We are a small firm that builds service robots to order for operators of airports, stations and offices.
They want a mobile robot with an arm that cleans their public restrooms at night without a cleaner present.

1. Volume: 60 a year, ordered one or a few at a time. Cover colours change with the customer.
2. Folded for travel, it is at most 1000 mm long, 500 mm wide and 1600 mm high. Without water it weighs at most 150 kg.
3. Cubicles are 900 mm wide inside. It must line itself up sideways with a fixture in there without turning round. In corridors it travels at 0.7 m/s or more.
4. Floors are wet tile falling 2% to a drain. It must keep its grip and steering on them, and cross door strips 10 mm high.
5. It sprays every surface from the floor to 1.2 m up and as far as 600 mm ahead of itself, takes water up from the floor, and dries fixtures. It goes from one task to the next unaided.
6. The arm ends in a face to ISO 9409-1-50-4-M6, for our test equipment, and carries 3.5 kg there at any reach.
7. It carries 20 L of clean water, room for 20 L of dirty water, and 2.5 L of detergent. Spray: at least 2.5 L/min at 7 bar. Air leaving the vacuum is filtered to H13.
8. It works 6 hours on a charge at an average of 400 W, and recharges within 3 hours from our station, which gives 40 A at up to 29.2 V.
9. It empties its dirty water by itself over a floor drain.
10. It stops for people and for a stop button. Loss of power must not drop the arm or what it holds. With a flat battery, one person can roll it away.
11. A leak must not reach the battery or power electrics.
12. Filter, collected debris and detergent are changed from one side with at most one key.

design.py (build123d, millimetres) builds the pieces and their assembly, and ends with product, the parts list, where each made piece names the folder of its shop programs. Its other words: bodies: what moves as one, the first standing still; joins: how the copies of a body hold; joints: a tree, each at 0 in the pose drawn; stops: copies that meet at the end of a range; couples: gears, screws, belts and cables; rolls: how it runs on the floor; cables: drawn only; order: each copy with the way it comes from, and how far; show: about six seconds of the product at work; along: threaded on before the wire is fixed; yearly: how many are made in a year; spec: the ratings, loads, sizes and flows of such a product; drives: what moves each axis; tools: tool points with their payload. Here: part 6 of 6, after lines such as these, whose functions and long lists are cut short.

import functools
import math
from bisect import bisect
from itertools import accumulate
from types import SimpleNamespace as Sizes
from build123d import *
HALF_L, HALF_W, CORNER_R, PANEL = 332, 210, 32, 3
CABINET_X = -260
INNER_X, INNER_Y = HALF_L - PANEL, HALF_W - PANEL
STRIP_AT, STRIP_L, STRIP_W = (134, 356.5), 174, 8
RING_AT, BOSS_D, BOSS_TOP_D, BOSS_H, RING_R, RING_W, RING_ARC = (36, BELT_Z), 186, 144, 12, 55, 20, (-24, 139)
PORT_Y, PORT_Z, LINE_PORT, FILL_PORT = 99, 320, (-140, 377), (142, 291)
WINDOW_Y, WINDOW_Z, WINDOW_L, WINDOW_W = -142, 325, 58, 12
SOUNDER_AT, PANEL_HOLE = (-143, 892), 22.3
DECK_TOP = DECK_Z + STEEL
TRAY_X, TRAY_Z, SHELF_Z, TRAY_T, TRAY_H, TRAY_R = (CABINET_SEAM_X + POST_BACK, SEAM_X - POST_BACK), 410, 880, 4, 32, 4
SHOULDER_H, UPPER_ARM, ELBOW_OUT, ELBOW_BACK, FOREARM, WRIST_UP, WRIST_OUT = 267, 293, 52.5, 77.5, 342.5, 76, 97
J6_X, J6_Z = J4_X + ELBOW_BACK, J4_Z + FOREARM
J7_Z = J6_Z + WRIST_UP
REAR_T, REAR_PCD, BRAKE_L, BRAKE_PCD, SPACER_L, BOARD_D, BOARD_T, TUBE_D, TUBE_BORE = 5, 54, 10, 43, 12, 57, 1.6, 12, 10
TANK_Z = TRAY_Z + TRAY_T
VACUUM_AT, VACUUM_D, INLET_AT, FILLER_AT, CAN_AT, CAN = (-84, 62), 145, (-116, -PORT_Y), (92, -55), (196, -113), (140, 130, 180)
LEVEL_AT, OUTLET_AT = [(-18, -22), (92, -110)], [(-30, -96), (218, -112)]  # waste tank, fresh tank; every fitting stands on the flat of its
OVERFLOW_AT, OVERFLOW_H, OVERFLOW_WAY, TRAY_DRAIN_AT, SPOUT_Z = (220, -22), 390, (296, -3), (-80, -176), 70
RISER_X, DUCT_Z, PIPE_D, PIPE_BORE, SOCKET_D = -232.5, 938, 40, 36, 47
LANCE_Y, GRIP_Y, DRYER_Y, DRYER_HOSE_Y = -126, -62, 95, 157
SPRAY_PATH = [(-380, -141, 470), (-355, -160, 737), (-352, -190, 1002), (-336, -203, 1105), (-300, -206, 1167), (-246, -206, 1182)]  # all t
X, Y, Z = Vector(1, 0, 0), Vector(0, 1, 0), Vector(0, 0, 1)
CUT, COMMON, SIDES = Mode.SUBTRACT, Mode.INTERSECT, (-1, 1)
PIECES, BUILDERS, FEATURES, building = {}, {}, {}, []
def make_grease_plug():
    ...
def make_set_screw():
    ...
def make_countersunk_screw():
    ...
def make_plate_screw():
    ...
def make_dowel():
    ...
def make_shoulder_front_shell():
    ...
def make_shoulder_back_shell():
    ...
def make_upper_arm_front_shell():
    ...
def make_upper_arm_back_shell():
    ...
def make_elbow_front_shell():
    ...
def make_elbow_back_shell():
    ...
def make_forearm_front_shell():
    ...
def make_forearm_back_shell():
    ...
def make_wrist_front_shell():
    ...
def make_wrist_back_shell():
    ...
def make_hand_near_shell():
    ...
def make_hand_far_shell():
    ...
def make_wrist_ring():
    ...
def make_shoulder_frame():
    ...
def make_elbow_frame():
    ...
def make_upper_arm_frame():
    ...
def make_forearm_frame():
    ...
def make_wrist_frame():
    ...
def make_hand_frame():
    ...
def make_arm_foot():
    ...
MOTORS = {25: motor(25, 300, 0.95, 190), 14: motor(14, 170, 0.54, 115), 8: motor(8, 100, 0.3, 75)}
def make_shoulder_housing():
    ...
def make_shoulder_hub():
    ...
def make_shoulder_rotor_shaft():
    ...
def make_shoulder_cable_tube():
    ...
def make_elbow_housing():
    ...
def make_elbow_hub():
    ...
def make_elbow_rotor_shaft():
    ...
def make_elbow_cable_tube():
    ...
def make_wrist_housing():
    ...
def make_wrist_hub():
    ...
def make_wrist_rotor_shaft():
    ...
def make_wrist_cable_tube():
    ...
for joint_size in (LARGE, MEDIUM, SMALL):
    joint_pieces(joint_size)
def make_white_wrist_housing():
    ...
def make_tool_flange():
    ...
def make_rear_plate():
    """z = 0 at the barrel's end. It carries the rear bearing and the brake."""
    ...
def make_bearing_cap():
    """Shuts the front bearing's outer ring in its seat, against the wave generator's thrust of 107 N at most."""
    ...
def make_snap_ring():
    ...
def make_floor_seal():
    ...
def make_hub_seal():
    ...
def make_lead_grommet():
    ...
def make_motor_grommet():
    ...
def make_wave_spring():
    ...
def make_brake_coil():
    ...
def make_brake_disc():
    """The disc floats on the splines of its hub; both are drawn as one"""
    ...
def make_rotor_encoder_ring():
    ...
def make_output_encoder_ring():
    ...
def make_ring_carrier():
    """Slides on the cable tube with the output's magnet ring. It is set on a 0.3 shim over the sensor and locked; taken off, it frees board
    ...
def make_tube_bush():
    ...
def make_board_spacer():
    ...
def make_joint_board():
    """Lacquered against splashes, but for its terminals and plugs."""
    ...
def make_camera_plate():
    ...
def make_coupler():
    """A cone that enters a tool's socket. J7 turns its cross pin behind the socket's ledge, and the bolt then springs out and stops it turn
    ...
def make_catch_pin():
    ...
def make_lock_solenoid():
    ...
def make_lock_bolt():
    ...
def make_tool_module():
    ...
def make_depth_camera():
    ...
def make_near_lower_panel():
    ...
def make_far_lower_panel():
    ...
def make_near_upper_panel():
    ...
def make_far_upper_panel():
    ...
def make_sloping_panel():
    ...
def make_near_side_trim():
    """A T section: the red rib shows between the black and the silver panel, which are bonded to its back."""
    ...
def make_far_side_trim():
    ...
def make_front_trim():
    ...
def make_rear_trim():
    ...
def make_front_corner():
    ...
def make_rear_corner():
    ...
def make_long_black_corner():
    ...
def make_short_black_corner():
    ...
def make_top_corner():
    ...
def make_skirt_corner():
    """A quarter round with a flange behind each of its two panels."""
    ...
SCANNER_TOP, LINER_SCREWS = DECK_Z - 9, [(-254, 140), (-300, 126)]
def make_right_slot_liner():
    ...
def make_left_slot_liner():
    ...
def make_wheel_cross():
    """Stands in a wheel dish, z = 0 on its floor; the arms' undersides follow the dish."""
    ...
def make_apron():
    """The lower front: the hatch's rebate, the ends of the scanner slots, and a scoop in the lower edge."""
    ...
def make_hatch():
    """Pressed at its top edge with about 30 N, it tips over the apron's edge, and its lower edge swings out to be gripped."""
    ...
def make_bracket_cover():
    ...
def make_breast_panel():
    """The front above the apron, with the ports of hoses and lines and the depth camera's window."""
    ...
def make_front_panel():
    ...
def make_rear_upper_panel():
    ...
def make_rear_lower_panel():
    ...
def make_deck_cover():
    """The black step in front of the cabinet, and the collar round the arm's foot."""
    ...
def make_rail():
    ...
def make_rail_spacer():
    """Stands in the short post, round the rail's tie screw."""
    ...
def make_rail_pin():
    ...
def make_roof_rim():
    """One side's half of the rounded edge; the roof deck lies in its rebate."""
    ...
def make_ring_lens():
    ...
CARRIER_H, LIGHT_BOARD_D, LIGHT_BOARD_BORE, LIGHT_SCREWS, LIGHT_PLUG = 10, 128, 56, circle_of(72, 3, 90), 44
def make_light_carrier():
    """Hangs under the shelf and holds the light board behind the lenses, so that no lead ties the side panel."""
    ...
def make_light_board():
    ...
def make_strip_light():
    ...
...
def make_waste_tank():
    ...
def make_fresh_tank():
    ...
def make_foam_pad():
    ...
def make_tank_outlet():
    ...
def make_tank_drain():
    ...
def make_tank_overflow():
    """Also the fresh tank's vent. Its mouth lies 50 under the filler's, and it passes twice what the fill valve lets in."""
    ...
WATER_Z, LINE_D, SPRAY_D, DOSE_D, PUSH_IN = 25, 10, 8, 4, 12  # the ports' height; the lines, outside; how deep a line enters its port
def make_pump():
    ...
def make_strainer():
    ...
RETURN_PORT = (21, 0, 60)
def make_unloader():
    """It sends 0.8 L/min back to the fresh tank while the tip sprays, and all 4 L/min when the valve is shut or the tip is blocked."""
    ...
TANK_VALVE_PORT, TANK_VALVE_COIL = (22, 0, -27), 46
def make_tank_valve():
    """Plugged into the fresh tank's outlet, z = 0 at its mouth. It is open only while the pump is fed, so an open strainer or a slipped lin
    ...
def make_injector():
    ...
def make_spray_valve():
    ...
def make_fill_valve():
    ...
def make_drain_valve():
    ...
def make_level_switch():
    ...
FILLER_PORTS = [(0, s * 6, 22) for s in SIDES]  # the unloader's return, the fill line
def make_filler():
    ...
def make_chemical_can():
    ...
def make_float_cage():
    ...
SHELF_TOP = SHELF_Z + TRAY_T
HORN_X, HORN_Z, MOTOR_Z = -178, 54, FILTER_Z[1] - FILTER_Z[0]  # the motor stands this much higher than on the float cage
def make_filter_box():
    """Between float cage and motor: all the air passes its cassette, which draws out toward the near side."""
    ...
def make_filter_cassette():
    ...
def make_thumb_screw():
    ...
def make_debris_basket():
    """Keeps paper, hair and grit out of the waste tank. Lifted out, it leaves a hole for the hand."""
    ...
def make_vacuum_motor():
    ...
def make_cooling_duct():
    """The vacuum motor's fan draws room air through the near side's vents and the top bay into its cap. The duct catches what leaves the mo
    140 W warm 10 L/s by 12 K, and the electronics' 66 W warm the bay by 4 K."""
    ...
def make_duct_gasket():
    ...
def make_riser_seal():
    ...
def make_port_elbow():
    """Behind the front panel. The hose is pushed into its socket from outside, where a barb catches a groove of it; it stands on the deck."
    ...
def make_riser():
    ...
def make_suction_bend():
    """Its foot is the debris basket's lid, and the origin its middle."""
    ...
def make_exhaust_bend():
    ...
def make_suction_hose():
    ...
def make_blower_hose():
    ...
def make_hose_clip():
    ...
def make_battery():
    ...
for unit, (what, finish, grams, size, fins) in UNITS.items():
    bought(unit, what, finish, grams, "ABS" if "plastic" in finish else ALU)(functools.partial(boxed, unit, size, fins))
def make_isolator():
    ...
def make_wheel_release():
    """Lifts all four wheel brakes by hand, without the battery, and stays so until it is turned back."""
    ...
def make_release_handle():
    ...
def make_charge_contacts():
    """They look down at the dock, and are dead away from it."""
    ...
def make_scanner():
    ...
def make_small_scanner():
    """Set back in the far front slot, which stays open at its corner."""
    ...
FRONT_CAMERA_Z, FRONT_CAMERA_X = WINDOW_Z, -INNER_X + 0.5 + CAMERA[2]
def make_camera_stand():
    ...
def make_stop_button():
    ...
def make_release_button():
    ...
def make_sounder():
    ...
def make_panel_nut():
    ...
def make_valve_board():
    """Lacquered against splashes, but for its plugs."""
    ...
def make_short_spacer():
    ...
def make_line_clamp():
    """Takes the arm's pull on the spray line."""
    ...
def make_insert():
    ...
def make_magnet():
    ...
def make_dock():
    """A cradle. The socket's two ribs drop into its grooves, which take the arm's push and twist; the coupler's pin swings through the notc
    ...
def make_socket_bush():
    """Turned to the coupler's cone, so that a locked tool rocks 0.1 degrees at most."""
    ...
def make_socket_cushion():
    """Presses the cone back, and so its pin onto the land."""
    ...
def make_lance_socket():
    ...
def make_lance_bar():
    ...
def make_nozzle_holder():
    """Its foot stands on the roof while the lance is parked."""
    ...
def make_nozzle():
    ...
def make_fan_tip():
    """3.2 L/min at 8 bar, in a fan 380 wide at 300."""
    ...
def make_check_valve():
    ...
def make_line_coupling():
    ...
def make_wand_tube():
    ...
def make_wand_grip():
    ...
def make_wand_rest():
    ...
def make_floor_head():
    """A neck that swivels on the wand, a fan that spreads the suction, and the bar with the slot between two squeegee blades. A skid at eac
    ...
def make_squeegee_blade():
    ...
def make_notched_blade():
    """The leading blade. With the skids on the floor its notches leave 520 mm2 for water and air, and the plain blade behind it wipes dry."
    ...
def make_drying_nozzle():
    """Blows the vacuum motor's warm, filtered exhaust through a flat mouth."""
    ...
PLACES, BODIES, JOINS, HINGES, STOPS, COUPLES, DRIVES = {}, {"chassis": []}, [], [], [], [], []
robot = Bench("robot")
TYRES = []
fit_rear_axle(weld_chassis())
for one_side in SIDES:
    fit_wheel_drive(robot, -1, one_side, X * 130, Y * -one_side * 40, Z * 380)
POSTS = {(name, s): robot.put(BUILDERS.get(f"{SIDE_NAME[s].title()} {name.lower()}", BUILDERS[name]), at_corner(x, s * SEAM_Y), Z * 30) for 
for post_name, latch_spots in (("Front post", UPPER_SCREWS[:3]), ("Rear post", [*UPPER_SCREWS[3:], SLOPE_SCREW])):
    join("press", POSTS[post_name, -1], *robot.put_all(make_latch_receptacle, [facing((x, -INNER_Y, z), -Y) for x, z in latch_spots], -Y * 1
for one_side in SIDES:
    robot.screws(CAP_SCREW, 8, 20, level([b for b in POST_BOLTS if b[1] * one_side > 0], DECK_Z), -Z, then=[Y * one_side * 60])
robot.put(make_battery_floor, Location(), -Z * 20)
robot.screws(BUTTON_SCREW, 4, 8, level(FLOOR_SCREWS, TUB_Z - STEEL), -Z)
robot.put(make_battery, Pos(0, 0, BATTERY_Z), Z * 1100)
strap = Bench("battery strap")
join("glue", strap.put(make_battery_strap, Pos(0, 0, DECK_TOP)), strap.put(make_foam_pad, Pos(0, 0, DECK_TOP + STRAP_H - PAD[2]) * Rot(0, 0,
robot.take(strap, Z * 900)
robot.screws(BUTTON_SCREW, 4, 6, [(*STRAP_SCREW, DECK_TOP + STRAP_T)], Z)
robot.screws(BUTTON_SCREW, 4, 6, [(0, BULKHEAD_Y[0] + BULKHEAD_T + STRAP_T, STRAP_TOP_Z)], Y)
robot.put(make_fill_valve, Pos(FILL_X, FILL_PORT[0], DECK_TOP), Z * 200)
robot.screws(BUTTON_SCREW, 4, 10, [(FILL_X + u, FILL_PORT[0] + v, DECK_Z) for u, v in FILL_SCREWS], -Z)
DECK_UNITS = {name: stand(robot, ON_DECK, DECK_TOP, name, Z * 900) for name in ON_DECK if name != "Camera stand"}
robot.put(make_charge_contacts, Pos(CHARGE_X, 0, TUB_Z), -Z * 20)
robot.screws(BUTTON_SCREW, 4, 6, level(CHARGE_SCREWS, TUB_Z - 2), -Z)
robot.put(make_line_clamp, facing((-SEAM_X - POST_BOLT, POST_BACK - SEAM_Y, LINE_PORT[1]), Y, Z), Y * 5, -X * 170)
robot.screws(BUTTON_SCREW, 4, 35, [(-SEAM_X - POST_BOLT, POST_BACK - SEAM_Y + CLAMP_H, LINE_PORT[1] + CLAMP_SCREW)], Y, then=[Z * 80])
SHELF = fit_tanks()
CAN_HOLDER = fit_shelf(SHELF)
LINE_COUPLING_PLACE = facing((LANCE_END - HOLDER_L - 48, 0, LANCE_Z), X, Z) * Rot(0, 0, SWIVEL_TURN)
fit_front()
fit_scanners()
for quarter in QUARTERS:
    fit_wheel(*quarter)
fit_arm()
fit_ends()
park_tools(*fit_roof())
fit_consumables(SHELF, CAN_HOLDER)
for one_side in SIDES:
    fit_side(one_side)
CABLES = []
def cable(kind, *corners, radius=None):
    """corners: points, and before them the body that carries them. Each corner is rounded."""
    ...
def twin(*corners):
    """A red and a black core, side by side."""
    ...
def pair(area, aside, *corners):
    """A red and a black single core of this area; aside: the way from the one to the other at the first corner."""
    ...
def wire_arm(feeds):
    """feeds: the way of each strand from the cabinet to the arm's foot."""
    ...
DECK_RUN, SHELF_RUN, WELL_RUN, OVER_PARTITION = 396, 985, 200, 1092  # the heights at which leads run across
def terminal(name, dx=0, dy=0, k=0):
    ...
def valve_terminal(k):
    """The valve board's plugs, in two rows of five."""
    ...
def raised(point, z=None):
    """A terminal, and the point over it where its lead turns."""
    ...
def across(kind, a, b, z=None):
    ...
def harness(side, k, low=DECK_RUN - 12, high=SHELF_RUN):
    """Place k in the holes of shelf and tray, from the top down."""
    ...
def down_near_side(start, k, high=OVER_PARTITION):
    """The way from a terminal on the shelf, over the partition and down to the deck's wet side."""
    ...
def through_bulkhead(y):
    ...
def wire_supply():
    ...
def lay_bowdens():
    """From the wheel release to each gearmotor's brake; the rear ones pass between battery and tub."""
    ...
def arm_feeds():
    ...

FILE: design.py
def wire_consumers():
    fill_coil, low_run = (FILL_X, FILL_PORT[0], DECK_TOP + 70), DECK_RUN - 12
    cable("motor", *down_near_side(valve_terminal(2), 1, 1110), *raised(terminal("Pump"), low_run)[::-1])
    for k, low in enumerate([terminal("Spray valve"), terminal("Injector", 7), terminal("Drain valve")], 1):
        twin(*down_near_side(valve_terminal(2 + k), 3 * k + 1, 1110), *[(150, -140, low_run), (250, -132, low_run)] * (k == 3), *raised(low, low_run)[::-1])
    coil = Vector(*OUTLET_AT[1], TANK_Z - 22 + TANK_VALVE_PORT[2]) - X * TANK_VALVE_COIL
    cable("light", *raised(terminal("Pump", 30), coil.Z + 2), (coil.X - 28, coil.Y, coil.Z), coil)
    cable("thin", *down_near_side(terminal("Computer", -6, -45), 8), *raised(terminal("Leak sensor"), low_run)[::-1])
    twin(*raised(valve_terminal(6)), *harness(1, 9, BULKHEAD_RUN), *through_bulkhead(BULKHEAD_WAYS[1] - 3), (FILL_X + 12, BULKHEAD_WAYS[1] - 3, BULKHEAD_RUN), *raised(fill_coil, BULKHEAD_RUN)[::-1])
    cap = Vector(VACUUM_AT[0] + 49.9, VACUUM_AT[1], SHELF_TOP + MOTOR_Z + 151)
    pair(6, X, *raised(valve_terminal(7), cap.Z), (40, cap.Y, cap.Z), cap)
    across("thin", terminal("Computer", -50, -40), terminal("Level switch"))
    across("thin", terminal("Computer", -50, -28), terminal("Level switch", k=1), OVER_PARTITION)
    twin(*raised(terminal("Computer", -50, -10), 1120), (-20, -40, 1120), (-216, SOUNDER_AT[0], 1120), (-216, *SOUNDER_AT), (CABINET_X + 32, *SOUNDER_AT))
    for k, s in enumerate(SIDES):
        top, low = harness(s, 14)
        plug = Vector(RING_AT[0], s * (INNER_Y - BOARD_T), RING_AT[1] - LIGHT_PLUG)
        twin(*raised(valve_terminal(8 + k), 1100), (*top[:2], 1100), (*top[:2], plug.Z + 30), (plug.X, top[1], plug.Z), plug)
        twin(plug - X * s * 10, plug - (X * 10 + Y * 14) * s, (*low[:2], 600), low, (STRIP_AT[0] - 101, s * 185, STRIP_AT[1]), (STRIP_AT[0] - STRIP_L / 2 - 3, s * 185, STRIP_AT[1]))
    for k, ((sx, sy), at, place) in enumerate(zip(SCANNERS, SCANNER_LEADS, (5, 3, 11, 10))):
        walled = (sx, sy) == (-1, 1)
        run = BULKHEAD_RUN if walled else low_run
        y = BULKHEAD_WAYS[1] + 3 if walled else sy * 140
        way = through_bulkhead(y) if walled else [(sx * 190, y, run)]
        cable("thin", *raised(terminal("Safety relay", -36 + 8 * k, -18), OVER_PARTITION), *harness(sy, place, run, OVER_PARTITION), *way, (at[0], y, run), *raised((*at, SCANNER_TOP), run)[::-1])
    back = Vector(FRONT_CAMERA_X, WINDOW_Y + 6, FRONT_CAMERA_Z + 36)
    cable("thin", *down_near_side(terminal("Computer", 6, -45), 6), (-205, -130, low_run), *raised(back + Vector(24, 4), low_run)[::-1], back)


def lay_water():
    # Hoses, drawn like the cables without their bore
    # Tank, tank valve, strainer, pump, unloader, injector, valve, lance; the five units on the deck are joined by their stubs of line before they are set down.
    # The unloader's return leaves before the injector, so only clean water goes back to the tank.
    # The level switches stop filling, and the vacuum, at 22 L. Overflow, drip tray and waste tank each drain to the floor, on the wet side of the bulkhead.
    z = DECK_TOP + WATER_Z
    (sx, y), (px, _), (ux, _), (ix, _), (vx, _) = [ON_DECK[name][0][0] for name in ("Strainer", "Pump", "Unloader", "Injector", "Spray valve")]
    tap = Vector(*OUTLET_AT[1], TANK_Z - 22) + Vector(TANK_VALVE_PORT)
    cable("water", tap - X * PUSH_IN, tap + X * 14, (292, y, tap.Z), (292, y, z), (sx + 34 - PUSH_IN, y, z))
    for a, b in ((sx - 34, px + 98), (px - 98, ux + 22), (ux - 22, ix + 22), (ix - 22, vx + 22)):
        cable("water", (a + PUSH_IN, y, z), (b - PUSH_IN, y, z))
    (line_y, line_z), port = LINE_PORT, (Pos(0, LANCE_Y) * LINE_COUPLING_PLACE * Pos(18, 0, -70)).position
    cable("spray", (vx - 22 + PUSH_IN, y, z), (vx - 23, y, z), (vx - 56, y, z), (vx - 56, line_y, line_z), (-HALF_L - 3, line_y, line_z), (-384, line_y, line_z), *SPRAY_PATH, port - X * 36, port, radius=300)
    can = (CAN_AT[0] - 25, CAN_AT[1] - 35, SHELF_TOP + CAN[2] + 15)
    cable("dose", *raised(can, 1122), *harness(-1, 12, high=1122), *raised((ix, y, DECK_TOP + 68 - PUSH_IN), DECK_RUN - 12)[::-1])
    back, fill = [Vector(*FILLER_AT, SHELF_TOP - PUSH_IN) + Vector(p) for p in FILLER_PORTS]
    cable("spray", *raised(Vector(ux, y, DECK_TOP - PUSH_IN) + Vector(RETURN_PORT), 374), (30, -166, 374), (*RETURN_WAY, 374), (*RETURN_WAY, 960), *raised(back, 960)[::-1])
    cable("spray", (FILL_X + 23 - PUSH_IN, *FILL_PORT), (RISER_X, *FILL_PORT), (RISER_X, FILL_PORT[0], 1104), (RISER_X, fill.Y, 1104), *raised(fill, 1104)[::-1])
    x, y = OUTLET_AT[0]
    cable("drain", (x, y, TANK_Z - 22), (x, y, DRAIN_Z + 18), (172, y, DRAIN_Z + 6), (222, DRAIN_AT[1], DRAIN_Z), (DRAIN_AT[0] - 36, DRAIN_AT[1], DRAIN_Z))
    cable("drain", *raised((*OVERFLOW_AT, TANK_Z - 22), 346), *raised((*OVERFLOW_WAY, SPOUT_Z), 301)[::-1])
    cable("water", (*TRAY_DRAIN_AT, TRAY_Z - 4), (*TRAY_DRAIN_AT, SPOUT_Z))


wire_arm(arm_feeds())
wire_supply()
wire_consumers()
lay_bowdens()
lay_water()

if __name__ == "__main__":
    assembly = Compound(children=[
        *[place * make_tub_half() for place in PLACES["Tub half"]],  # Tub half
        *[place * make_near_tub_half() for place in PLACES["Near tub half"]],  # Near tub half
        *[place * make_end_plate() for place in PLACES["End plate"]],  # End plate
        *[place * make_deck() for place in PLACES["Deck"]],  # Deck
        *[place * make_deck_rib() for place in PLACES["Deck rib"]],  # Deck rib
        *[place * make_bulkhead() for place in PLACES["Bulkhead"]],  # Bulkhead
        *[place * make_axle_bearer() for place in PLACES["Axle bearer"]],  # Axle bearer
        *[place * make_rear_floor() for place in PLACES["Rear floor"]],  # Rear floor
        *[place * make_magnet() for place in PLACES["Magnet"]],  # Magnet
        *[place * make_isolator() for place in PLACES["Isolator"]],  # Isolator

        *[place * BUILDERS["Button screw M4x10"]() for place in PLACES["Button screw M4x10"]],  # Button screw M4x10
        *[place * make_arm_cheek() for place in PLACES["Arm cheek"]],  # Arm cheek
        *[place * BUILDERS["Cap screw M6x16"]() for place in PLACES["Cap screw M6x16"]],  # Cap screw M6x16
        *[place * make_wheel_release() for place in PLACES["Wheel release"]],  # Wheel release
        *[place * make_release_handle() for place in PLACES["Release handle"]],  # Release handle
        *[place * make_arm_plate() for place in PLACES["Arm plate"]],  # Arm plate
        *[place * BUILDERS["Grommet 30x4"]() for place in PLACES["Grommet 30x4"]],  # Grommet 30x4
        *[place * BUILDERS["Grommet 9x4"]() for place in PLACES["Grommet 9x4"]],  # Grommet 9x4
        *[place * BUILDERS["Grommet 16x2"]() for place in PLACES["Grommet 16x2"]],  # Grommet 16x2
        *[place * BUILDERS["Cap screw M6x20"]() for place in PLACES["Cap screw M6x20"]],  # Cap screw M6x20
        *[place * make_release_button() for place in PLACES["Release button"]],  # Release button
        *[place * make_panel_nut() for place in PLACES["Panel nut"]],  # Panel nut
        *[place * make_cradle_side() for place in PLACES["Cradle side"]],  # Cradle side
        *[place * make_cradle_cheek() for place in PLACES["Cradle cheek"]],  # Cradle cheek
        *[place * make_pivot_bush() for place in PLACES["Pivot bush"]],  # Pivot bush
        *[place * make_gearmotor() for place in PLACES["Gearmotor"]],  # Gearmotor
        *[place * make_gearmotor_output() for place in PLACES["Gearmotor output"]],  # Gearmotor output
        *[place * make_axle_housing() for place in PLACES["Axle housing"]],  # Axle housing
        *[place * BUILDERS["Bearing 6004 inner"]() for place in PLACES["Bearing 6004 inner"]],  # Bearing 6004 inner
        *[place * BUILDERS["Bearing 6004 outer"]() for place in PLACES["Bearing 6004 outer"]],  # Bearing 6004 outer
        *[place * make_axle() for place in PLACES["Axle"]],  # Axle
        *[place * make_bearing_spacer() for place in PLACES["Bearing spacer"]],  # Bearing spacer
        *[place * make_lip_seal() for place in PLACES["Lip seal"]],  # Lip seal
        *[place * make_seal_sleeve() for place in PLACES["Seal sleeve"]],  # Seal sleeve
        *[place * BUILDERS["Key 6x16"]() for place in PLACES["Key 6x16"]],  # Key 6x16
        *[place * BUILDERS["Key 5x20"]() for place in PLACES["Key 5x20"]],  # Key 5x20
        *[place * BUILDERS["Cap screw M5x16"]() for place in PLACES["Cap screw M5x16"]],  # Cap screw M5x16
        *[place * make_pivot_pin() for place in PLACES["Pivot pin"]],  # Pivot pin
        *[place * BUILDERS["Button screw M4x6"]() for place in PLACES["Button screw M4x6"]],  # Button screw M4x6
        *[place * make_short_post() for place in PLACES["Short post"]],  # Short post
        *[place * make_near_front_post() for place in PLACES["Near front post"]],  # Near front post
        *[place * make_front_post() for place in PLACES["Front post"]],  # Front post
        *[place * make_near_rear_post() for place in PLACES["Near rear post"]],  # Near rear post
        *[place * make_rear_post() for place in PLACES["Rear post"]],  # Rear post
        *[place * make_latch_receptacle() for place in PLACES["Latch receptacle"]],  # Latch receptacle
        *[place * BUILDERS["Cap screw M8x20"]() for place in PLACES["Cap screw M8x20"]],  # Cap screw M8x20
        *[place * make_battery_floor() for place in PLACES["Battery floor"]],  # Battery floor
        *[place * BUILDERS["Button screw M4x8"]() for place in PLACES["Button screw M4x8"]],  # Button screw M4x8
        *[place * make_battery() for place in PLACES["Battery"]],  # Battery
        *[place * make_battery_strap() for place in PLACES["Battery strap"]],  # Battery strap
        *[place * make_foam_pad() for place in PLACES["Foam pad"]],  # Foam pad
        *[place * make_fill_valve() for place in PLACES["Fill valve"]],  # Fill valve
        *[place * make_strainer() for place in PLACES["Strainer"]],  # Strainer
        *[place * make_pump() for place in PLACES["Pump"]],  # Pump
        *[place * make_unloader() for place in PLACES["Unloader"]],  # Unloader
        *[place * make_injector() for place in PLACES["Injector"]],  # Injector
        *[place * make_spray_valve() for place in PLACES["Spray valve"]],  # Spray valve
        *[place * make_drain_valve() for place in PLACES["Drain valve"]],  # Drain valve
        *[place * BUILDERS["Wheel controller"]() for place in PLACES["Wheel controller"]],  # Wheel controller
        *[place * BUILDERS["Contactor"]() for place in PLACES["Contactor"]],  # Contactor
        *[place * BUILDERS["Main fuse"]() for place in PLACES["Main fuse"]],  # Main fuse
        *[place * BUILDERS["Fuse block"]() for place in PLACES["Fuse block"]],  # Fuse block
        *[place * BUILDERS["Converter"]() for place in PLACES["Converter"]],  # Converter
        *[place * BUILDERS["Leak sensor"]() for place in PLACES["Leak sensor"]],  # Leak sensor
        *[place * make_port_elbow() for place in PLACES["Port elbow"]],  # Port elbow
        *[place * make_charge_contacts() for place in PLACES["Charge contacts"]],  # Charge contacts
        *[place * make_line_clamp() for place in PLACES["Line clamp"]],  # Line clamp
        *[place * BUILDERS["Button screw M4x35"]() for place in PLACES["Button screw M4x35"]],  # Button screw M4x35
        *[place * make_drip_tray() for place in PLACES["Drip tray"]],  # Drip tray
        *[place * make_tray_corner() for place in PLACES["Tray corner"]],  # Tray corner
        *[place * make_tray_drain() for place in PLACES["Tray drain"]],  # Tray drain
        *[place * make_outlet_seal() for place in PLACES["Outlet seal"]],  # Outlet seal
        *[place * BUILDERS["Grommet 30x4 with collar"]() for place in PLACES["Grommet 30x4 with collar"]],  # Grommet 30x4 with collar
        *[place * BUILDERS["Grommet 12x4 with collar"]() for place in PLACES["Grommet 12x4 with collar"]],  # Grommet 12x4 with collar
        *[place * BUILDERS["Button screw M6x10"]() for place in PLACES["Button screw M6x10"]],  # Button screw M6x10
        *[place * make_waste_tank() for place in PLACES["Waste tank"]],  # Waste tank
        *[place * make_tank_drain() for place in PLACES["Tank drain"]],  # Tank drain
        *[place * BUILDERS["Tank seal 70"]() for place in PLACES["Tank seal 70"]],  # Tank seal 70
        *[place * BUILDERS["Tank seal 110"]() for place in PLACES["Tank seal 110"]],  # Tank seal 110
        *[place * BUILDERS["Tank seal 24"]() for place in PLACES["Tank seal 24"]],  # Tank seal 24
        *[place * make_fresh_tank() for place in PLACES["Fresh tank"]],  # Fresh tank
        *[place * make_tank_outlet() for place in PLACES["Tank outlet"]],  # Tank outlet
        *[place * make_tank_overflow() for place in PLACES["Tank overflow"]],  # Tank overflow
        *[place * make_tank_valve() for place in PLACES["Tank valve"]],  # Tank valve
        *[place * make_shelf() for place in PLACES["Shelf"]],  # Shelf
        *[place * make_light_carrier() for place in PLACES["Light carrier"]],  # Light carrier
        *[place * make_light_board() for place in PLACES["Light board"]],  # Light board
        *[place * BUILDERS["Tapping screw 2.9x9.5"]() for place in PLACES["Tapping screw 2.9x9.5"]],  # Tapping screw 2.9x9.5
        *[place * BUILDERS["Tapping screw 3.5x13"]() for place in PLACES["Tapping screw 3.5x13"]],  # Tapping screw 3.5x13
        *[place * BUILDERS["Grommet 12x4"]() for place in PLACES["Grommet 12x4"]],  # Grommet 12x4
        *[place * make_riser() for place in PLACES["Riser"]],  # Riser
        *[place * BUILDERS["Computer"]() for place in PLACES["Computer"]],  # Computer
        *[place * BUILDERS["Arm controller"]() for place in PLACES["Arm controller"]],  # Arm controller
        *[place * BUILDERS["Safety relay"]() for place in PLACES["Safety relay"]],  # Safety relay
        *[place * BUILDERS["Router"]() for place in PLACES["Router"]],  # Router
        *[place * make_level_switch() for place in PLACES["Level switch"]],  # Level switch
        *[place * make_filler() for place in PLACES["Filler"]],  # Filler
        *[place * make_shelf_partition() for place in PLACES["Shelf partition"]],  # Shelf partition
        *[place * make_float_cage() for place in PLACES["Float cage"]],  # Float cage
        *[place * make_filter_box() for place in PLACES["Filter box"]],  # Filter box
        *[place * make_insert() for place in PLACES["Insert"]],  # Insert
        *[place * make_vacuum_motor() for place in PLACES["Vacuum motor"]],  # Vacuum motor
        *[place * make_exhaust_bend() for place in PLACES["Exhaust bend"]],  # Exhaust bend
        *[place * make_riser_seal() for place in PLACES["Riser seal"]],  # Riser seal
        *[place * BUILDERS["Cap screw M4x80"]() for place in PLACES["Cap screw M4x80"]],  # Cap screw M4x80
        *[place * make_cooling_duct() for place in PLACES["Cooling duct"]],  # Cooling duct
        *[place * make_duct_gasket() for place in PLACES["Duct gasket"]],  # Duct gasket
        *[place * make_short_spacer() for place in PLACES["Short spacer"]],  # Short spacer
        *[place * make_valve_board() for place in PLACES["Valve board"]],  # Valve board
        *[place * BUILDERS["Button screw M3x6"]() for place in PLACES["Button screw M3x6"]],  # Button screw M3x6
        *[place * make_can_holder() for place in PLACES["Can holder"]],  # Can holder
        *[place * make_front_panel() for place in PLACES["Front panel"]],  # Front panel
        *[place * make_sounder() for place in PLACES["Sounder"]],  # Sounder
        *[place * make_arm_foot() for place in PLACES["Arm foot"]],  # Arm foot
        *[place * make_shoulder_housing() for place in PLACES["Shoulder housing"]],  # Shoulder housing
        *[place * BUILDERS["Bearing 6803 inner"]() for place in PLACES["Bearing 6803 inner"]],  # Bearing 6803 inner
        *[place * BUILDERS["Bearing 6803 outer"]() for place in PLACES["Bearing 6803 outer"]],  # Bearing 6803 outer
        *[place * make_bearing_cap() for place in PLACES["Bearing cap"]],  # Bearing cap
        *[place * make_countersunk_screw() for place in PLACES["Countersunk screw"]],  # Countersunk screw
        *[place * BUILDERS["Stator 50x25"]() for place in PLACES["Stator 50x25"]],  # Stator 50x25
        *[place * make_shoulder_rotor_shaft() for place in PLACES["Shoulder rotor shaft"]],  # Shoulder rotor shaft
        *[place * make_snap_ring() for place in PLACES["Snap ring"]],  # Snap ring
        *[place * make_floor_seal() for place in PLACES["Floor seal"]],  # Floor seal
        *[place * BUILDERS["Rotor 50x25"]() for place in PLACES["Rotor 50x25"]],  # Rotor 50x25
        *[place * make_wave_spring() for place in PLACES["Wave spring"]],  # Wave spring
        *[place * make_rear_plate() for place in PLACES["Rear plate"]],  # Rear plate
        *[place * make_motor_grommet() for place in PLACES["Motor grommet"]],  # Motor grommet
        *[place * BUILDERS["Cap screw M2x10"]() for place in PLACES["Cap screw M2x10"]],  # Cap screw M2x10
        *[place * BUILDERS["Shoulder flexspline"]() for place in PLACES["Shoulder flexspline"]],  # Shoulder flexspline
        *[place * BUILDERS["Shoulder circular spline"]() for place in PLACES["Shoulder circular spline"]],  # Shoulder circular spline
        *[place * BUILDERS["Shoulder wave generator"]() for place in PLACES["Shoulder wave generator"]],  # Shoulder wave generator
        *[place * BUILDERS["Cap screw M3x25"]() for place in PLACES["Cap screw M3x25"]],  # Cap screw M3x25
        *[place * make_grease_plug() for place in PLACES["Grease plug"]],  # Grease plug
        *[place * make_shoulder_hub() for place in PLACES["Shoulder hub"]],  # Shoulder hub
        *[place * BUILDERS["Shoulder seal"]() for place in PLACES["Shoulder seal"]],  # Shoulder seal
        *[place * make_hub_seal() for place in PLACES["Hub seal"]],  # Hub seal
        *[place * make_shoulder_cable_tube() for place in PLACES["Shoulder cable tube"]],  # Shoulder cable tube
        *[place * make_dowel() for place in PLACES["Dowel"]],  # Dowel
        *[place * BUILDERS["Cap screw M3x12"]() for place in PLACES["Cap screw M3x12"]],  # Cap screw M3x12
        *[place * make_brake_coil() for place in PLACES["Brake coil"]],  # Brake coil
        *[place * make_brake_disc() for place in PLACES["Brake disc"]],  # Brake disc
        *[place * make_board_spacer() for place in PLACES["Board spacer"]],  # Board spacer
        *[place * make_rotor_encoder_ring() for place in PLACES["Rotor encoder ring"]],  # Rotor encoder ring
        *[place * make_joint_board() for place in PLACES["Joint board"]],  # Joint board
        *[place * make_tube_bush() for place in PLACES["Tube bush"]],  # Tube bush
        *[place * make_ring_carrier() for place in PLACES["Ring carrier"]],  # Ring carrier
        *[place * make_output_encoder_ring() for place in PLACES["Output encoder ring"]],  # Output encoder ring
        *[place * make_set_screw() for place in PLACES["Set screw"]],  # Set screw
        *[place * make_rail_spacer() for place in PLACES["Rail spacer"]],  # Rail spacer
        *[place * make_deck_cover() for place in PLACES["Deck cover"]],  # Deck cover
        *[place * make_ledge() for place in PLACES["Ledge"]],  # Ledge
        *[place * make_rail_pin() for place in PLACES["Rail pin"]],  # Rail pin
        *[place * BUILDERS["Tapping screw 4.2x19"]() for place in PLACES["Tapping screw 4.2x19"]],  # Tapping screw 4.2x19
        *[place * make_front_trim() for place in PLACES["Front trim"]],  # Front trim
        *[place * make_long_black_corner() for place in PLACES["Long black corner"]],  # Long black corner
        *[place * make_top_corner() for place in PLACES["Top corner"]],  # Top corner
        *[place * make_rail() for place in PLACES["Rail"]],  # Rail
        *[place * BUILDERS["Cap screw M8x200"]() for place in PLACES["Cap screw M8x200"]],  # Cap screw M8x200
        *[place * make_scanner() for place in PLACES["Scanner"]],  # Scanner
        *[place * make_left_slot_liner() for place in PLACES["Left slot liner"]],  # Left slot liner
        *[place * BUILDERS["Tapping screw 4.2x16"]() for place in PLACES["Tapping screw 4.2x16"]],  # Tapping screw 4.2x16
        *[place * make_small_scanner() for place in PLACES["Small scanner"]],  # Small scanner
        *[place * make_right_slot_liner() for place in PLACES["Right slot liner"]],  # Right slot liner
        *[place * make_camera_stand() for place in PLACES["Camera stand"]],  # Camera stand
        *[place * make_depth_camera() for place in PLACES["Depth camera"]],  # Depth camera
        *[place * BUILDERS["Button screw M3x8"]() for place in PLACES["Button screw M3x8"]],  # Button screw M3x8
        *[place * make_wheel_hub() for place in PLACES["Wheel hub"]],  # Wheel hub
        *[place * make_right_wheel_plate() for place in PLACES["Right wheel plate"]],  # Right wheel plate
        *[place * make_plate_screw() for place in PLACES["Plate screw"]],  # Plate screw
        *[place * make_roller() for place in PLACES["Roller"]],  # Roller
        *[place * make_roller_spindle() for place in PLACES["Roller spindle"]],  # Roller spindle
        *[place * BUILDERS["Button screw M5x12"]() for place in PLACES["Button screw M5x12"]],  # Button screw M5x12
        *[place * make_axle_washer() for place in PLACES["Axle washer"]],  # Axle washer
        *[place * BUILDERS["Button screw M8x20"]() for place in PLACES["Button screw M8x20"]],  # Button screw M8x20
        *[place * make_left_wheel_plate() for place in PLACES["Left wheel plate"]],  # Left wheel plate
        *[place * make_shoulder_frame() for place in PLACES["Shoulder frame"]],  # Shoulder frame
        *[place * BUILDERS["Cap screw M5x30"]() for place in PLACES["Cap screw M5x30"]],  # Cap screw M5x30
        *[place * make_upper_arm_frame() for place in PLACES["Upper arm frame"]],  # Upper arm frame
        *[place * make_elbow_housing() for place in PLACES["Elbow housing"]],  # Elbow housing
        *[place * BUILDERS["Stator 50x14"]() for place in PLACES["Stator 50x14"]],  # Stator 50x14
        *[place * make_elbow_rotor_shaft() for place in PLACES["Elbow rotor shaft"]],  # Elbow rotor shaft
        *[place * BUILDERS["Rotor 50x14"]() for place in PLACES["Rotor 50x14"]],  # Rotor 50x14
        *[place * BUILDERS["Elbow flexspline"]() for place in PLACES["Elbow flexspline"]],  # Elbow flexspline
        *[place * BUILDERS["Elbow circular spline"]() for place in PLACES["Elbow circular spline"]],  # Elbow circular spline
        *[place * BUILDERS["Elbow wave generator"]() for place in PLACES["Elbow wave generator"]],  # Elbow wave generator
        *[place * make_elbow_hub() for place in PLACES["Elbow hub"]],  # Elbow hub
        *[place * BUILDERS["Elbow seal"]() for place in PLACES["Elbow seal"]],  # Elbow seal
        *[place * make_elbow_cable_tube() for place in PLACES["Elbow cable tube"]],  # Elbow cable tube
        *[place * BUILDERS["Cap screw M4x35"]() for place in PLACES["Cap screw M4x35"]],  # Cap screw M4x35
        *[place * BUILDERS["Cap screw M6x25"]() for place in PLACES["Cap screw M6x25"]],  # Cap screw M6x25
        *[place * make_elbow_frame() for place in PLACES["Elbow frame"]],  # Elbow frame
        *[place * make_forearm_frame() for place in PLACES["Forearm frame"]],  # Forearm frame
        *[place * make_wrist_frame() for place in PLACES["Wrist frame"]],  # Wrist frame
        *[place * make_hand_frame() for place in PLACES["Hand frame"]],  # Hand frame
        *[place * make_wrist_ring() for place in PLACES["Wrist ring"]],  # Wrist ring
        *[place * make_wrist_housing() for place in PLACES["Wrist housing"]],  # Wrist housing
        *[place * BUILDERS["Stator 50x8"]() for place in PLACES["Stator 50x8"]],  # Stator 50x8
        *[place * make_wrist_rotor_shaft() for place in PLACES["Wrist rotor shaft"]],  # Wrist rotor shaft
        *[place * BUILDERS["Rotor 50x8"]() for place in PLACES["Rotor 50x8"]],  # Rotor 50x8
        *[place * BUILDERS["Wrist flexspline"]() for place in PLACES["Wrist flexspline"]],  # Wrist flexspline
        *[place * BUILDERS["Wrist circular spline"]() for place in PLACES["Wrist circular spline"]],  # Wrist circular spline
        *[place * BUILDERS["Wrist wave generator"]() for place in PLACES["Wrist wave generator"]],  # Wrist wave generator
        *[place * make_tool_flange() for place in PLACES["Tool flange"]],  # Tool flange
        *[place * BUILDERS["Wrist seal"]() for place in PLACES["Wrist seal"]],  # Wrist seal
        *[place * make_wrist_cable_tube() for place in PLACES["Wrist cable tube"]],  # Wrist cable tube
        *[place * BUILDERS["Cap screw M3x30"]() for place in PLACES["Cap screw M3x30"]],  # Cap screw M3x30
        *[place * make_white_wrist_housing() for place in PLACES["White wrist housing"]],  # White wrist housing
        *[place * make_wrist_hub() for place in PLACES["Wrist hub"]],  # Wrist hub
        *[place * make_shoulder_front_shell() for place in PLACES["Shoulder front shell"]],  # Shoulder front shell
        *[place * make_shoulder_back_shell() for place in PLACES["Shoulder back shell"]],  # Shoulder back shell
        *[place * BUILDERS["Tapping screw 2.9x38"]() for place in PLACES["Tapping screw 2.9x38"]],  # Tapping screw 2.9x38
        *[place * make_upper_arm_front_shell() for place in PLACES["Upper arm front shell"]],  # Upper arm front shell
        *[place * make_upper_arm_back_shell() for place in PLACES["Upper arm back shell"]],  # Upper arm back shell
        *[place * make_elbow_front_shell() for place in PLACES["Elbow front shell"]],  # Elbow front shell
        *[place * make_elbow_back_shell() for place in PLACES["Elbow back shell"]],  # Elbow back shell
        *[place * make_forearm_front_shell() for place in PLACES["Forearm front shell"]],  # Forearm front shell
        *[place * make_forearm_back_shell() for place in PLACES["Forearm back shell"]],  # Forearm back shell
        *[place * make_wrist_front_shell() for place in PLACES["Wrist front shell"]],  # Wrist front shell
        *[place * make_wrist_back_shell() for place in PLACES["Wrist back shell"]],  # Wrist back shell
        *[place * make_hand_far_shell() for place in PLACES["Hand far shell"]],  # Hand far shell
        *[place * BUILDERS["Button screw M3x10"]() for place in PLACES["Button screw M3x10"]],  # Button screw M3x10
        *[place * make_hand_near_shell() for place in PLACES["Hand near shell"]],  # Hand near shell
        *[place * BUILDERS["Tapping screw 2.9x13"]() for place in PLACES["Tapping screw 2.9x13"]],  # Tapping screw 2.9x13
        *[place * make_camera_plate() for place in PLACES["Camera plate"]],  # Camera plate
        *[place * make_coupler() for place in PLACES["Coupler"]],  # Coupler
        *[place * make_catch_pin() for place in PLACES["Catch pin"]],  # Catch pin
        *[place * make_lead_grommet() for place in PLACES["Lead grommet"]],  # Lead grommet
        *[place * make_lock_solenoid() for place in PLACES["Lock solenoid"]],  # Lock solenoid
        *[place * make_lock_bolt() for place in PLACES["Lock bolt"]],  # Lock bolt
        *[place * make_tool_module() for place in PLACES["Tool module"]],  # Tool module
        *[place * BUILDERS["Button screw M6x16"]() for place in PLACES["Button screw M6x16"]],  # Button screw M6x16
        *[place * make_breast_panel() for place in PLACES["Breast panel"]],  # Breast panel
        *[place * BUILDERS["Grommet 12x3"]() for place in PLACES["Grommet 12x3"]],  # Grommet 12x3
        *[place * make_bracket_cover() for place in PLACES["Bracket cover"]],  # Bracket cover
        *[place * BUILDERS["Tapping screw 4.2x13"]() for place in PLACES["Tapping screw 4.2x13"]],  # Tapping screw 4.2x13
        *[place * make_apron() for place in PLACES["Apron"]],  # Apron
        *[place * make_skirt_corner() for place in PLACES["Skirt corner"]],  # Skirt corner
        *[place * make_hatch() for place in PLACES["Hatch"]],  # Hatch
        *[place * make_rear_lower_panel() for place in PLACES["Rear lower panel"]],  # Rear lower panel
        *[place * make_rear_upper_panel() for place in PLACES["Rear upper panel"]],  # Rear upper panel
        *[place * make_front_corner() for place in PLACES["Front corner"]],  # Front corner
        *[place * make_rear_corner() for place in PLACES["Rear corner"]],  # Rear corner
        *[place * make_short_black_corner() for place in PLACES["Short black corner"]],  # Short black corner
        *[place * make_rear_trim() for place in PLACES["Rear trim"]],  # Rear trim
        *[place * make_roof_rim() for place in PLACES["Roof rim"]],  # Roof rim
        *[place * make_roof_spacer() for place in PLACES["Roof spacer"]],  # Roof spacer
        *[place * make_roof_deck() for place in PLACES["Roof deck"]],  # Roof deck
        *[place * make_dock() for place in PLACES["Dock"]],  # Dock
        *[place * make_wand_rest() for place in PLACES["Wand rest"]],  # Wand rest
        *[place * BUILDERS["Tapping screw 3.5x16"]() for place in PLACES["Tapping screw 3.5x16"]],  # Tapping screw 3.5x16
        *[place * make_stop_button() for place in PLACES["Stop button"]],  # Stop button
        *[place * BUILDERS["Button screw M8x35"]() for place in PLACES["Button screw M8x35"]],  # Button screw M8x35
        *[place * make_lance_socket() for place in PLACES["Lance socket"]],  # Lance socket
        *[place * make_socket_cushion() for place in PLACES["Socket cushion"]],  # Socket cushion
        *[place * make_socket_bush() for place in PLACES["Socket bush"]],  # Socket bush
        *[place * make_lance_bar() for place in PLACES["Lance bar"]],  # Lance bar
        *[place * make_nozzle_holder() for place in PLACES["Nozzle holder"]],  # Nozzle holder
        *[place * make_nozzle() for place in PLACES["Nozzle"]],  # Nozzle
        *[place * make_fan_tip() for place in PLACES["Fan tip"]],  # Fan tip
        *[place * make_check_valve() for place in PLACES["Check valve"]],  # Check valve
        *[place * make_line_coupling() for place in PLACES["Line coupling"]],  # Line coupling
        *[place * make_wand_tube() for place in PLACES["Wand tube"]],  # Wand tube
        *[place * make_wand_grip() for place in PLACES["Wand grip"]],  # Wand grip
        *[place * make_floor_head() for place in PLACES["Floor head"]],  # Floor head
        *[place * BUILDERS["Tapping screw 3.5x9.5"]() for place in PLACES["Tapping screw 3.5x9.5"]],  # Tapping screw 3.5x9.5
        *[place * make_squeegee_blade() for place in PLACES["Squeegee blade"]],  # Squeegee blade
        *[place * make_notched_blade() for place in PLACES["Notched blade"]],  # Notched blade
        *[place * make_drying_nozzle() for place in PLACES["Drying nozzle"]],  # Drying nozzle
        *[place * make_hose_clip() for place in PLACES["Hose clip"]],  # Hose clip
        *[place * make_suction_hose() for place in PLACES["Suction hose"]],  # Suction hose
        *[place * make_blower_hose() for place in PLACES["Blower hose"]],  # Blower hose
        *[place * make_filter_cassette() for place in PLACES["Filter cassette"]],  # Filter cassette
        *[place * make_thumb_screw() for place in PLACES["Thumb screw"]],  # Thumb screw
        *[place * make_debris_basket() for place in PLACES["Debris basket"]],  # Debris basket
        *[place * make_suction_bend() for place in PLACES["Suction bend"]],  # Suction bend
        *[place * make_chemical_can() for place in PLACES["Chemical can"]],  # Chemical can
        *[place * make_near_lower_panel() for place in PLACES["Near lower panel"]],  # Near lower panel
        *[place * make_wheel_cross() for place in PLACES["Wheel cross"]],  # Wheel cross
        *[place * make_strip_light() for place in PLACES["Strip light"]],  # Strip light
        *[place * make_near_upper_panel() for place in PLACES["Near upper panel"]],  # Near upper panel
        *[place * make_near_side_trim() for place in PLACES["Near side trim"]],  # Near side trim
        *[place * make_sloping_panel() for place in PLACES["Sloping panel"]],  # Sloping panel
        *[place * make_ring_lens() for place in PLACES["Ring lens"]],  # Ring lens
        *[place * make_latch_stud() for place in PLACES["Latch stud"]],  # Latch stud
        *[place * make_far_lower_panel() for place in PLACES["Far lower panel"]],  # Far lower panel
        *[place * make_far_upper_panel() for place in PLACES["Far upper panel"]],  # Far upper panel
        *[place * make_far_side_trim() for place in PLACES["Far side trim"]],  # Far side trim
    ])

product = {
    "name": "Restroom cleaning robot",
    "yearly": 60,
    "pieces": {name: PIECES[name] for name in PLACES},
    "bodies": BODIES,
    "joins": JOINS,
    "joints": HINGES,
    "stops": STOPS,
    "couples": COUPLES,
    "drives": DRIVES,
    "tools": [{"on": "Coupler-1", "at": [J6_X + WRIST_OUT, 0, J7_Z], "payload_kg": 3.5}],
    "rolls": {"along": [-1, 0, 0], "wheels": TYRES},  # it also runs sideways and turns on the spot
    # Battery, 25.6 V, 100 A: by 16 mm2 cores through the main fuse and the isolator to the first fuse block, whose studs also take the return.
    # Always on, from the first block: charge contacts, 40 A behind 50 A, two 10 mm2 cores; converter 10 A, 2 x 1.5 mm2; safety relay 7.5 A, 2 x 1 mm2.
    #   The safety relay feeds the four scanners and hands their data on to the computer. It stops the robot for the stop button, for a person in a protective field, for the wheel release, and when the computer's watchdog pulse fails.
    #   It lets the wheels brake for half a second first, and they run at 0.8 m/s ahead but 0.3 sideways, so that a stop does not tip the cabinet.
    #   One brake output, 24 V 3 A, feeds the wheels' brakes, the other the arm's logic and brakes. After a stop both are dead.
    #   While the release button behind the hatch is held, the arm's is live and the brake of J1 alone opens: the arm can be swung aside, and no weight acts on that joint.
    #   The handle beside it lifts the wheels' brakes by Bowden cables and stays set, so one person can roll the robot, with a flat battery too.
    # Drives, 24 V: through two contactors in series, both opened by the safety relay, to the second block.
    #   Two wheel controllers, 40 A each, on two 10 mm2 cores: one hybrid lead to each gearmotor, with phases, encoder and brake.
    #   Arm controller, 25 A, on two 6 mm2 cores, which holds the arm to 20 A (8 A on average): two 2.5 mm2 leads on screw terminals, and a bus lead with RS-485 and the 3 A for logic and brakes, from board to board through the cable tubes.
    #     Each joint board drives its motor and its brake by two short leads, the motor's with its thermistor's cores. It reads the rotor's and the output's magnet ring, and keeps the joint's whole turns in a memory that needs no power.
    #     The tool module in the coupler ends the bus lead and the return, and pulls the lock's bolt. Without power the tool stays locked.
    #   Valve board, 30 A, on two 6 mm2 cores: vacuum motor, 21 A on two more, started softly; pump with the tank valve in parallel, fused 8 A; spray, chemical, fill and drain valves and each side's lights, fused 1 A each.
    # Logic, 12 V, 10 A: from the converter to the computer, 2 x 1.5 mm2, and on to the router.
    #   The computer feeds and reads each camera by one coaxial lead, which runs unbroken through the arm; the front one also watches for steps.
    #   It reads the level switches, sounds the sounder, and commands the controllers and the valve board. When the leak sensor on the deck is wet, it stops pump and filling, and the tank valve shuts.
    "cables": CABLES,
    "order": robot.steps,
    "show": [{"move": {"roll": 300, "J2": 20, "J4": -40, "J6": -120}, "seconds": 1.5},
             {"light": True, "seconds": 0.3},
             {"move": {"J1": -35, "J2": 45, "J3": -20, "J4": -70, "J5": 35, "J6": -125, "J7": -180}, "seconds": 1.5},
             {"move": {"J1": 35, "J3": 20, "J5": -35, "J7": 180}, "seconds": 2},
             {"move": {"roll": 100, "J1": 0, "J2": 75, "J3": 0, "J4": -75, "J5": 0, "J6": -105, "J7": 0}, "seconds": 1.5},
             {"move": {"roll": 0, "J2": 0, "J4": 0, "J6": 0}, "seconds": 1.7}],
    "spec": {"grams": 130000,
             "volts": 25.6, "watts": 400, "run_hours": 6},
}
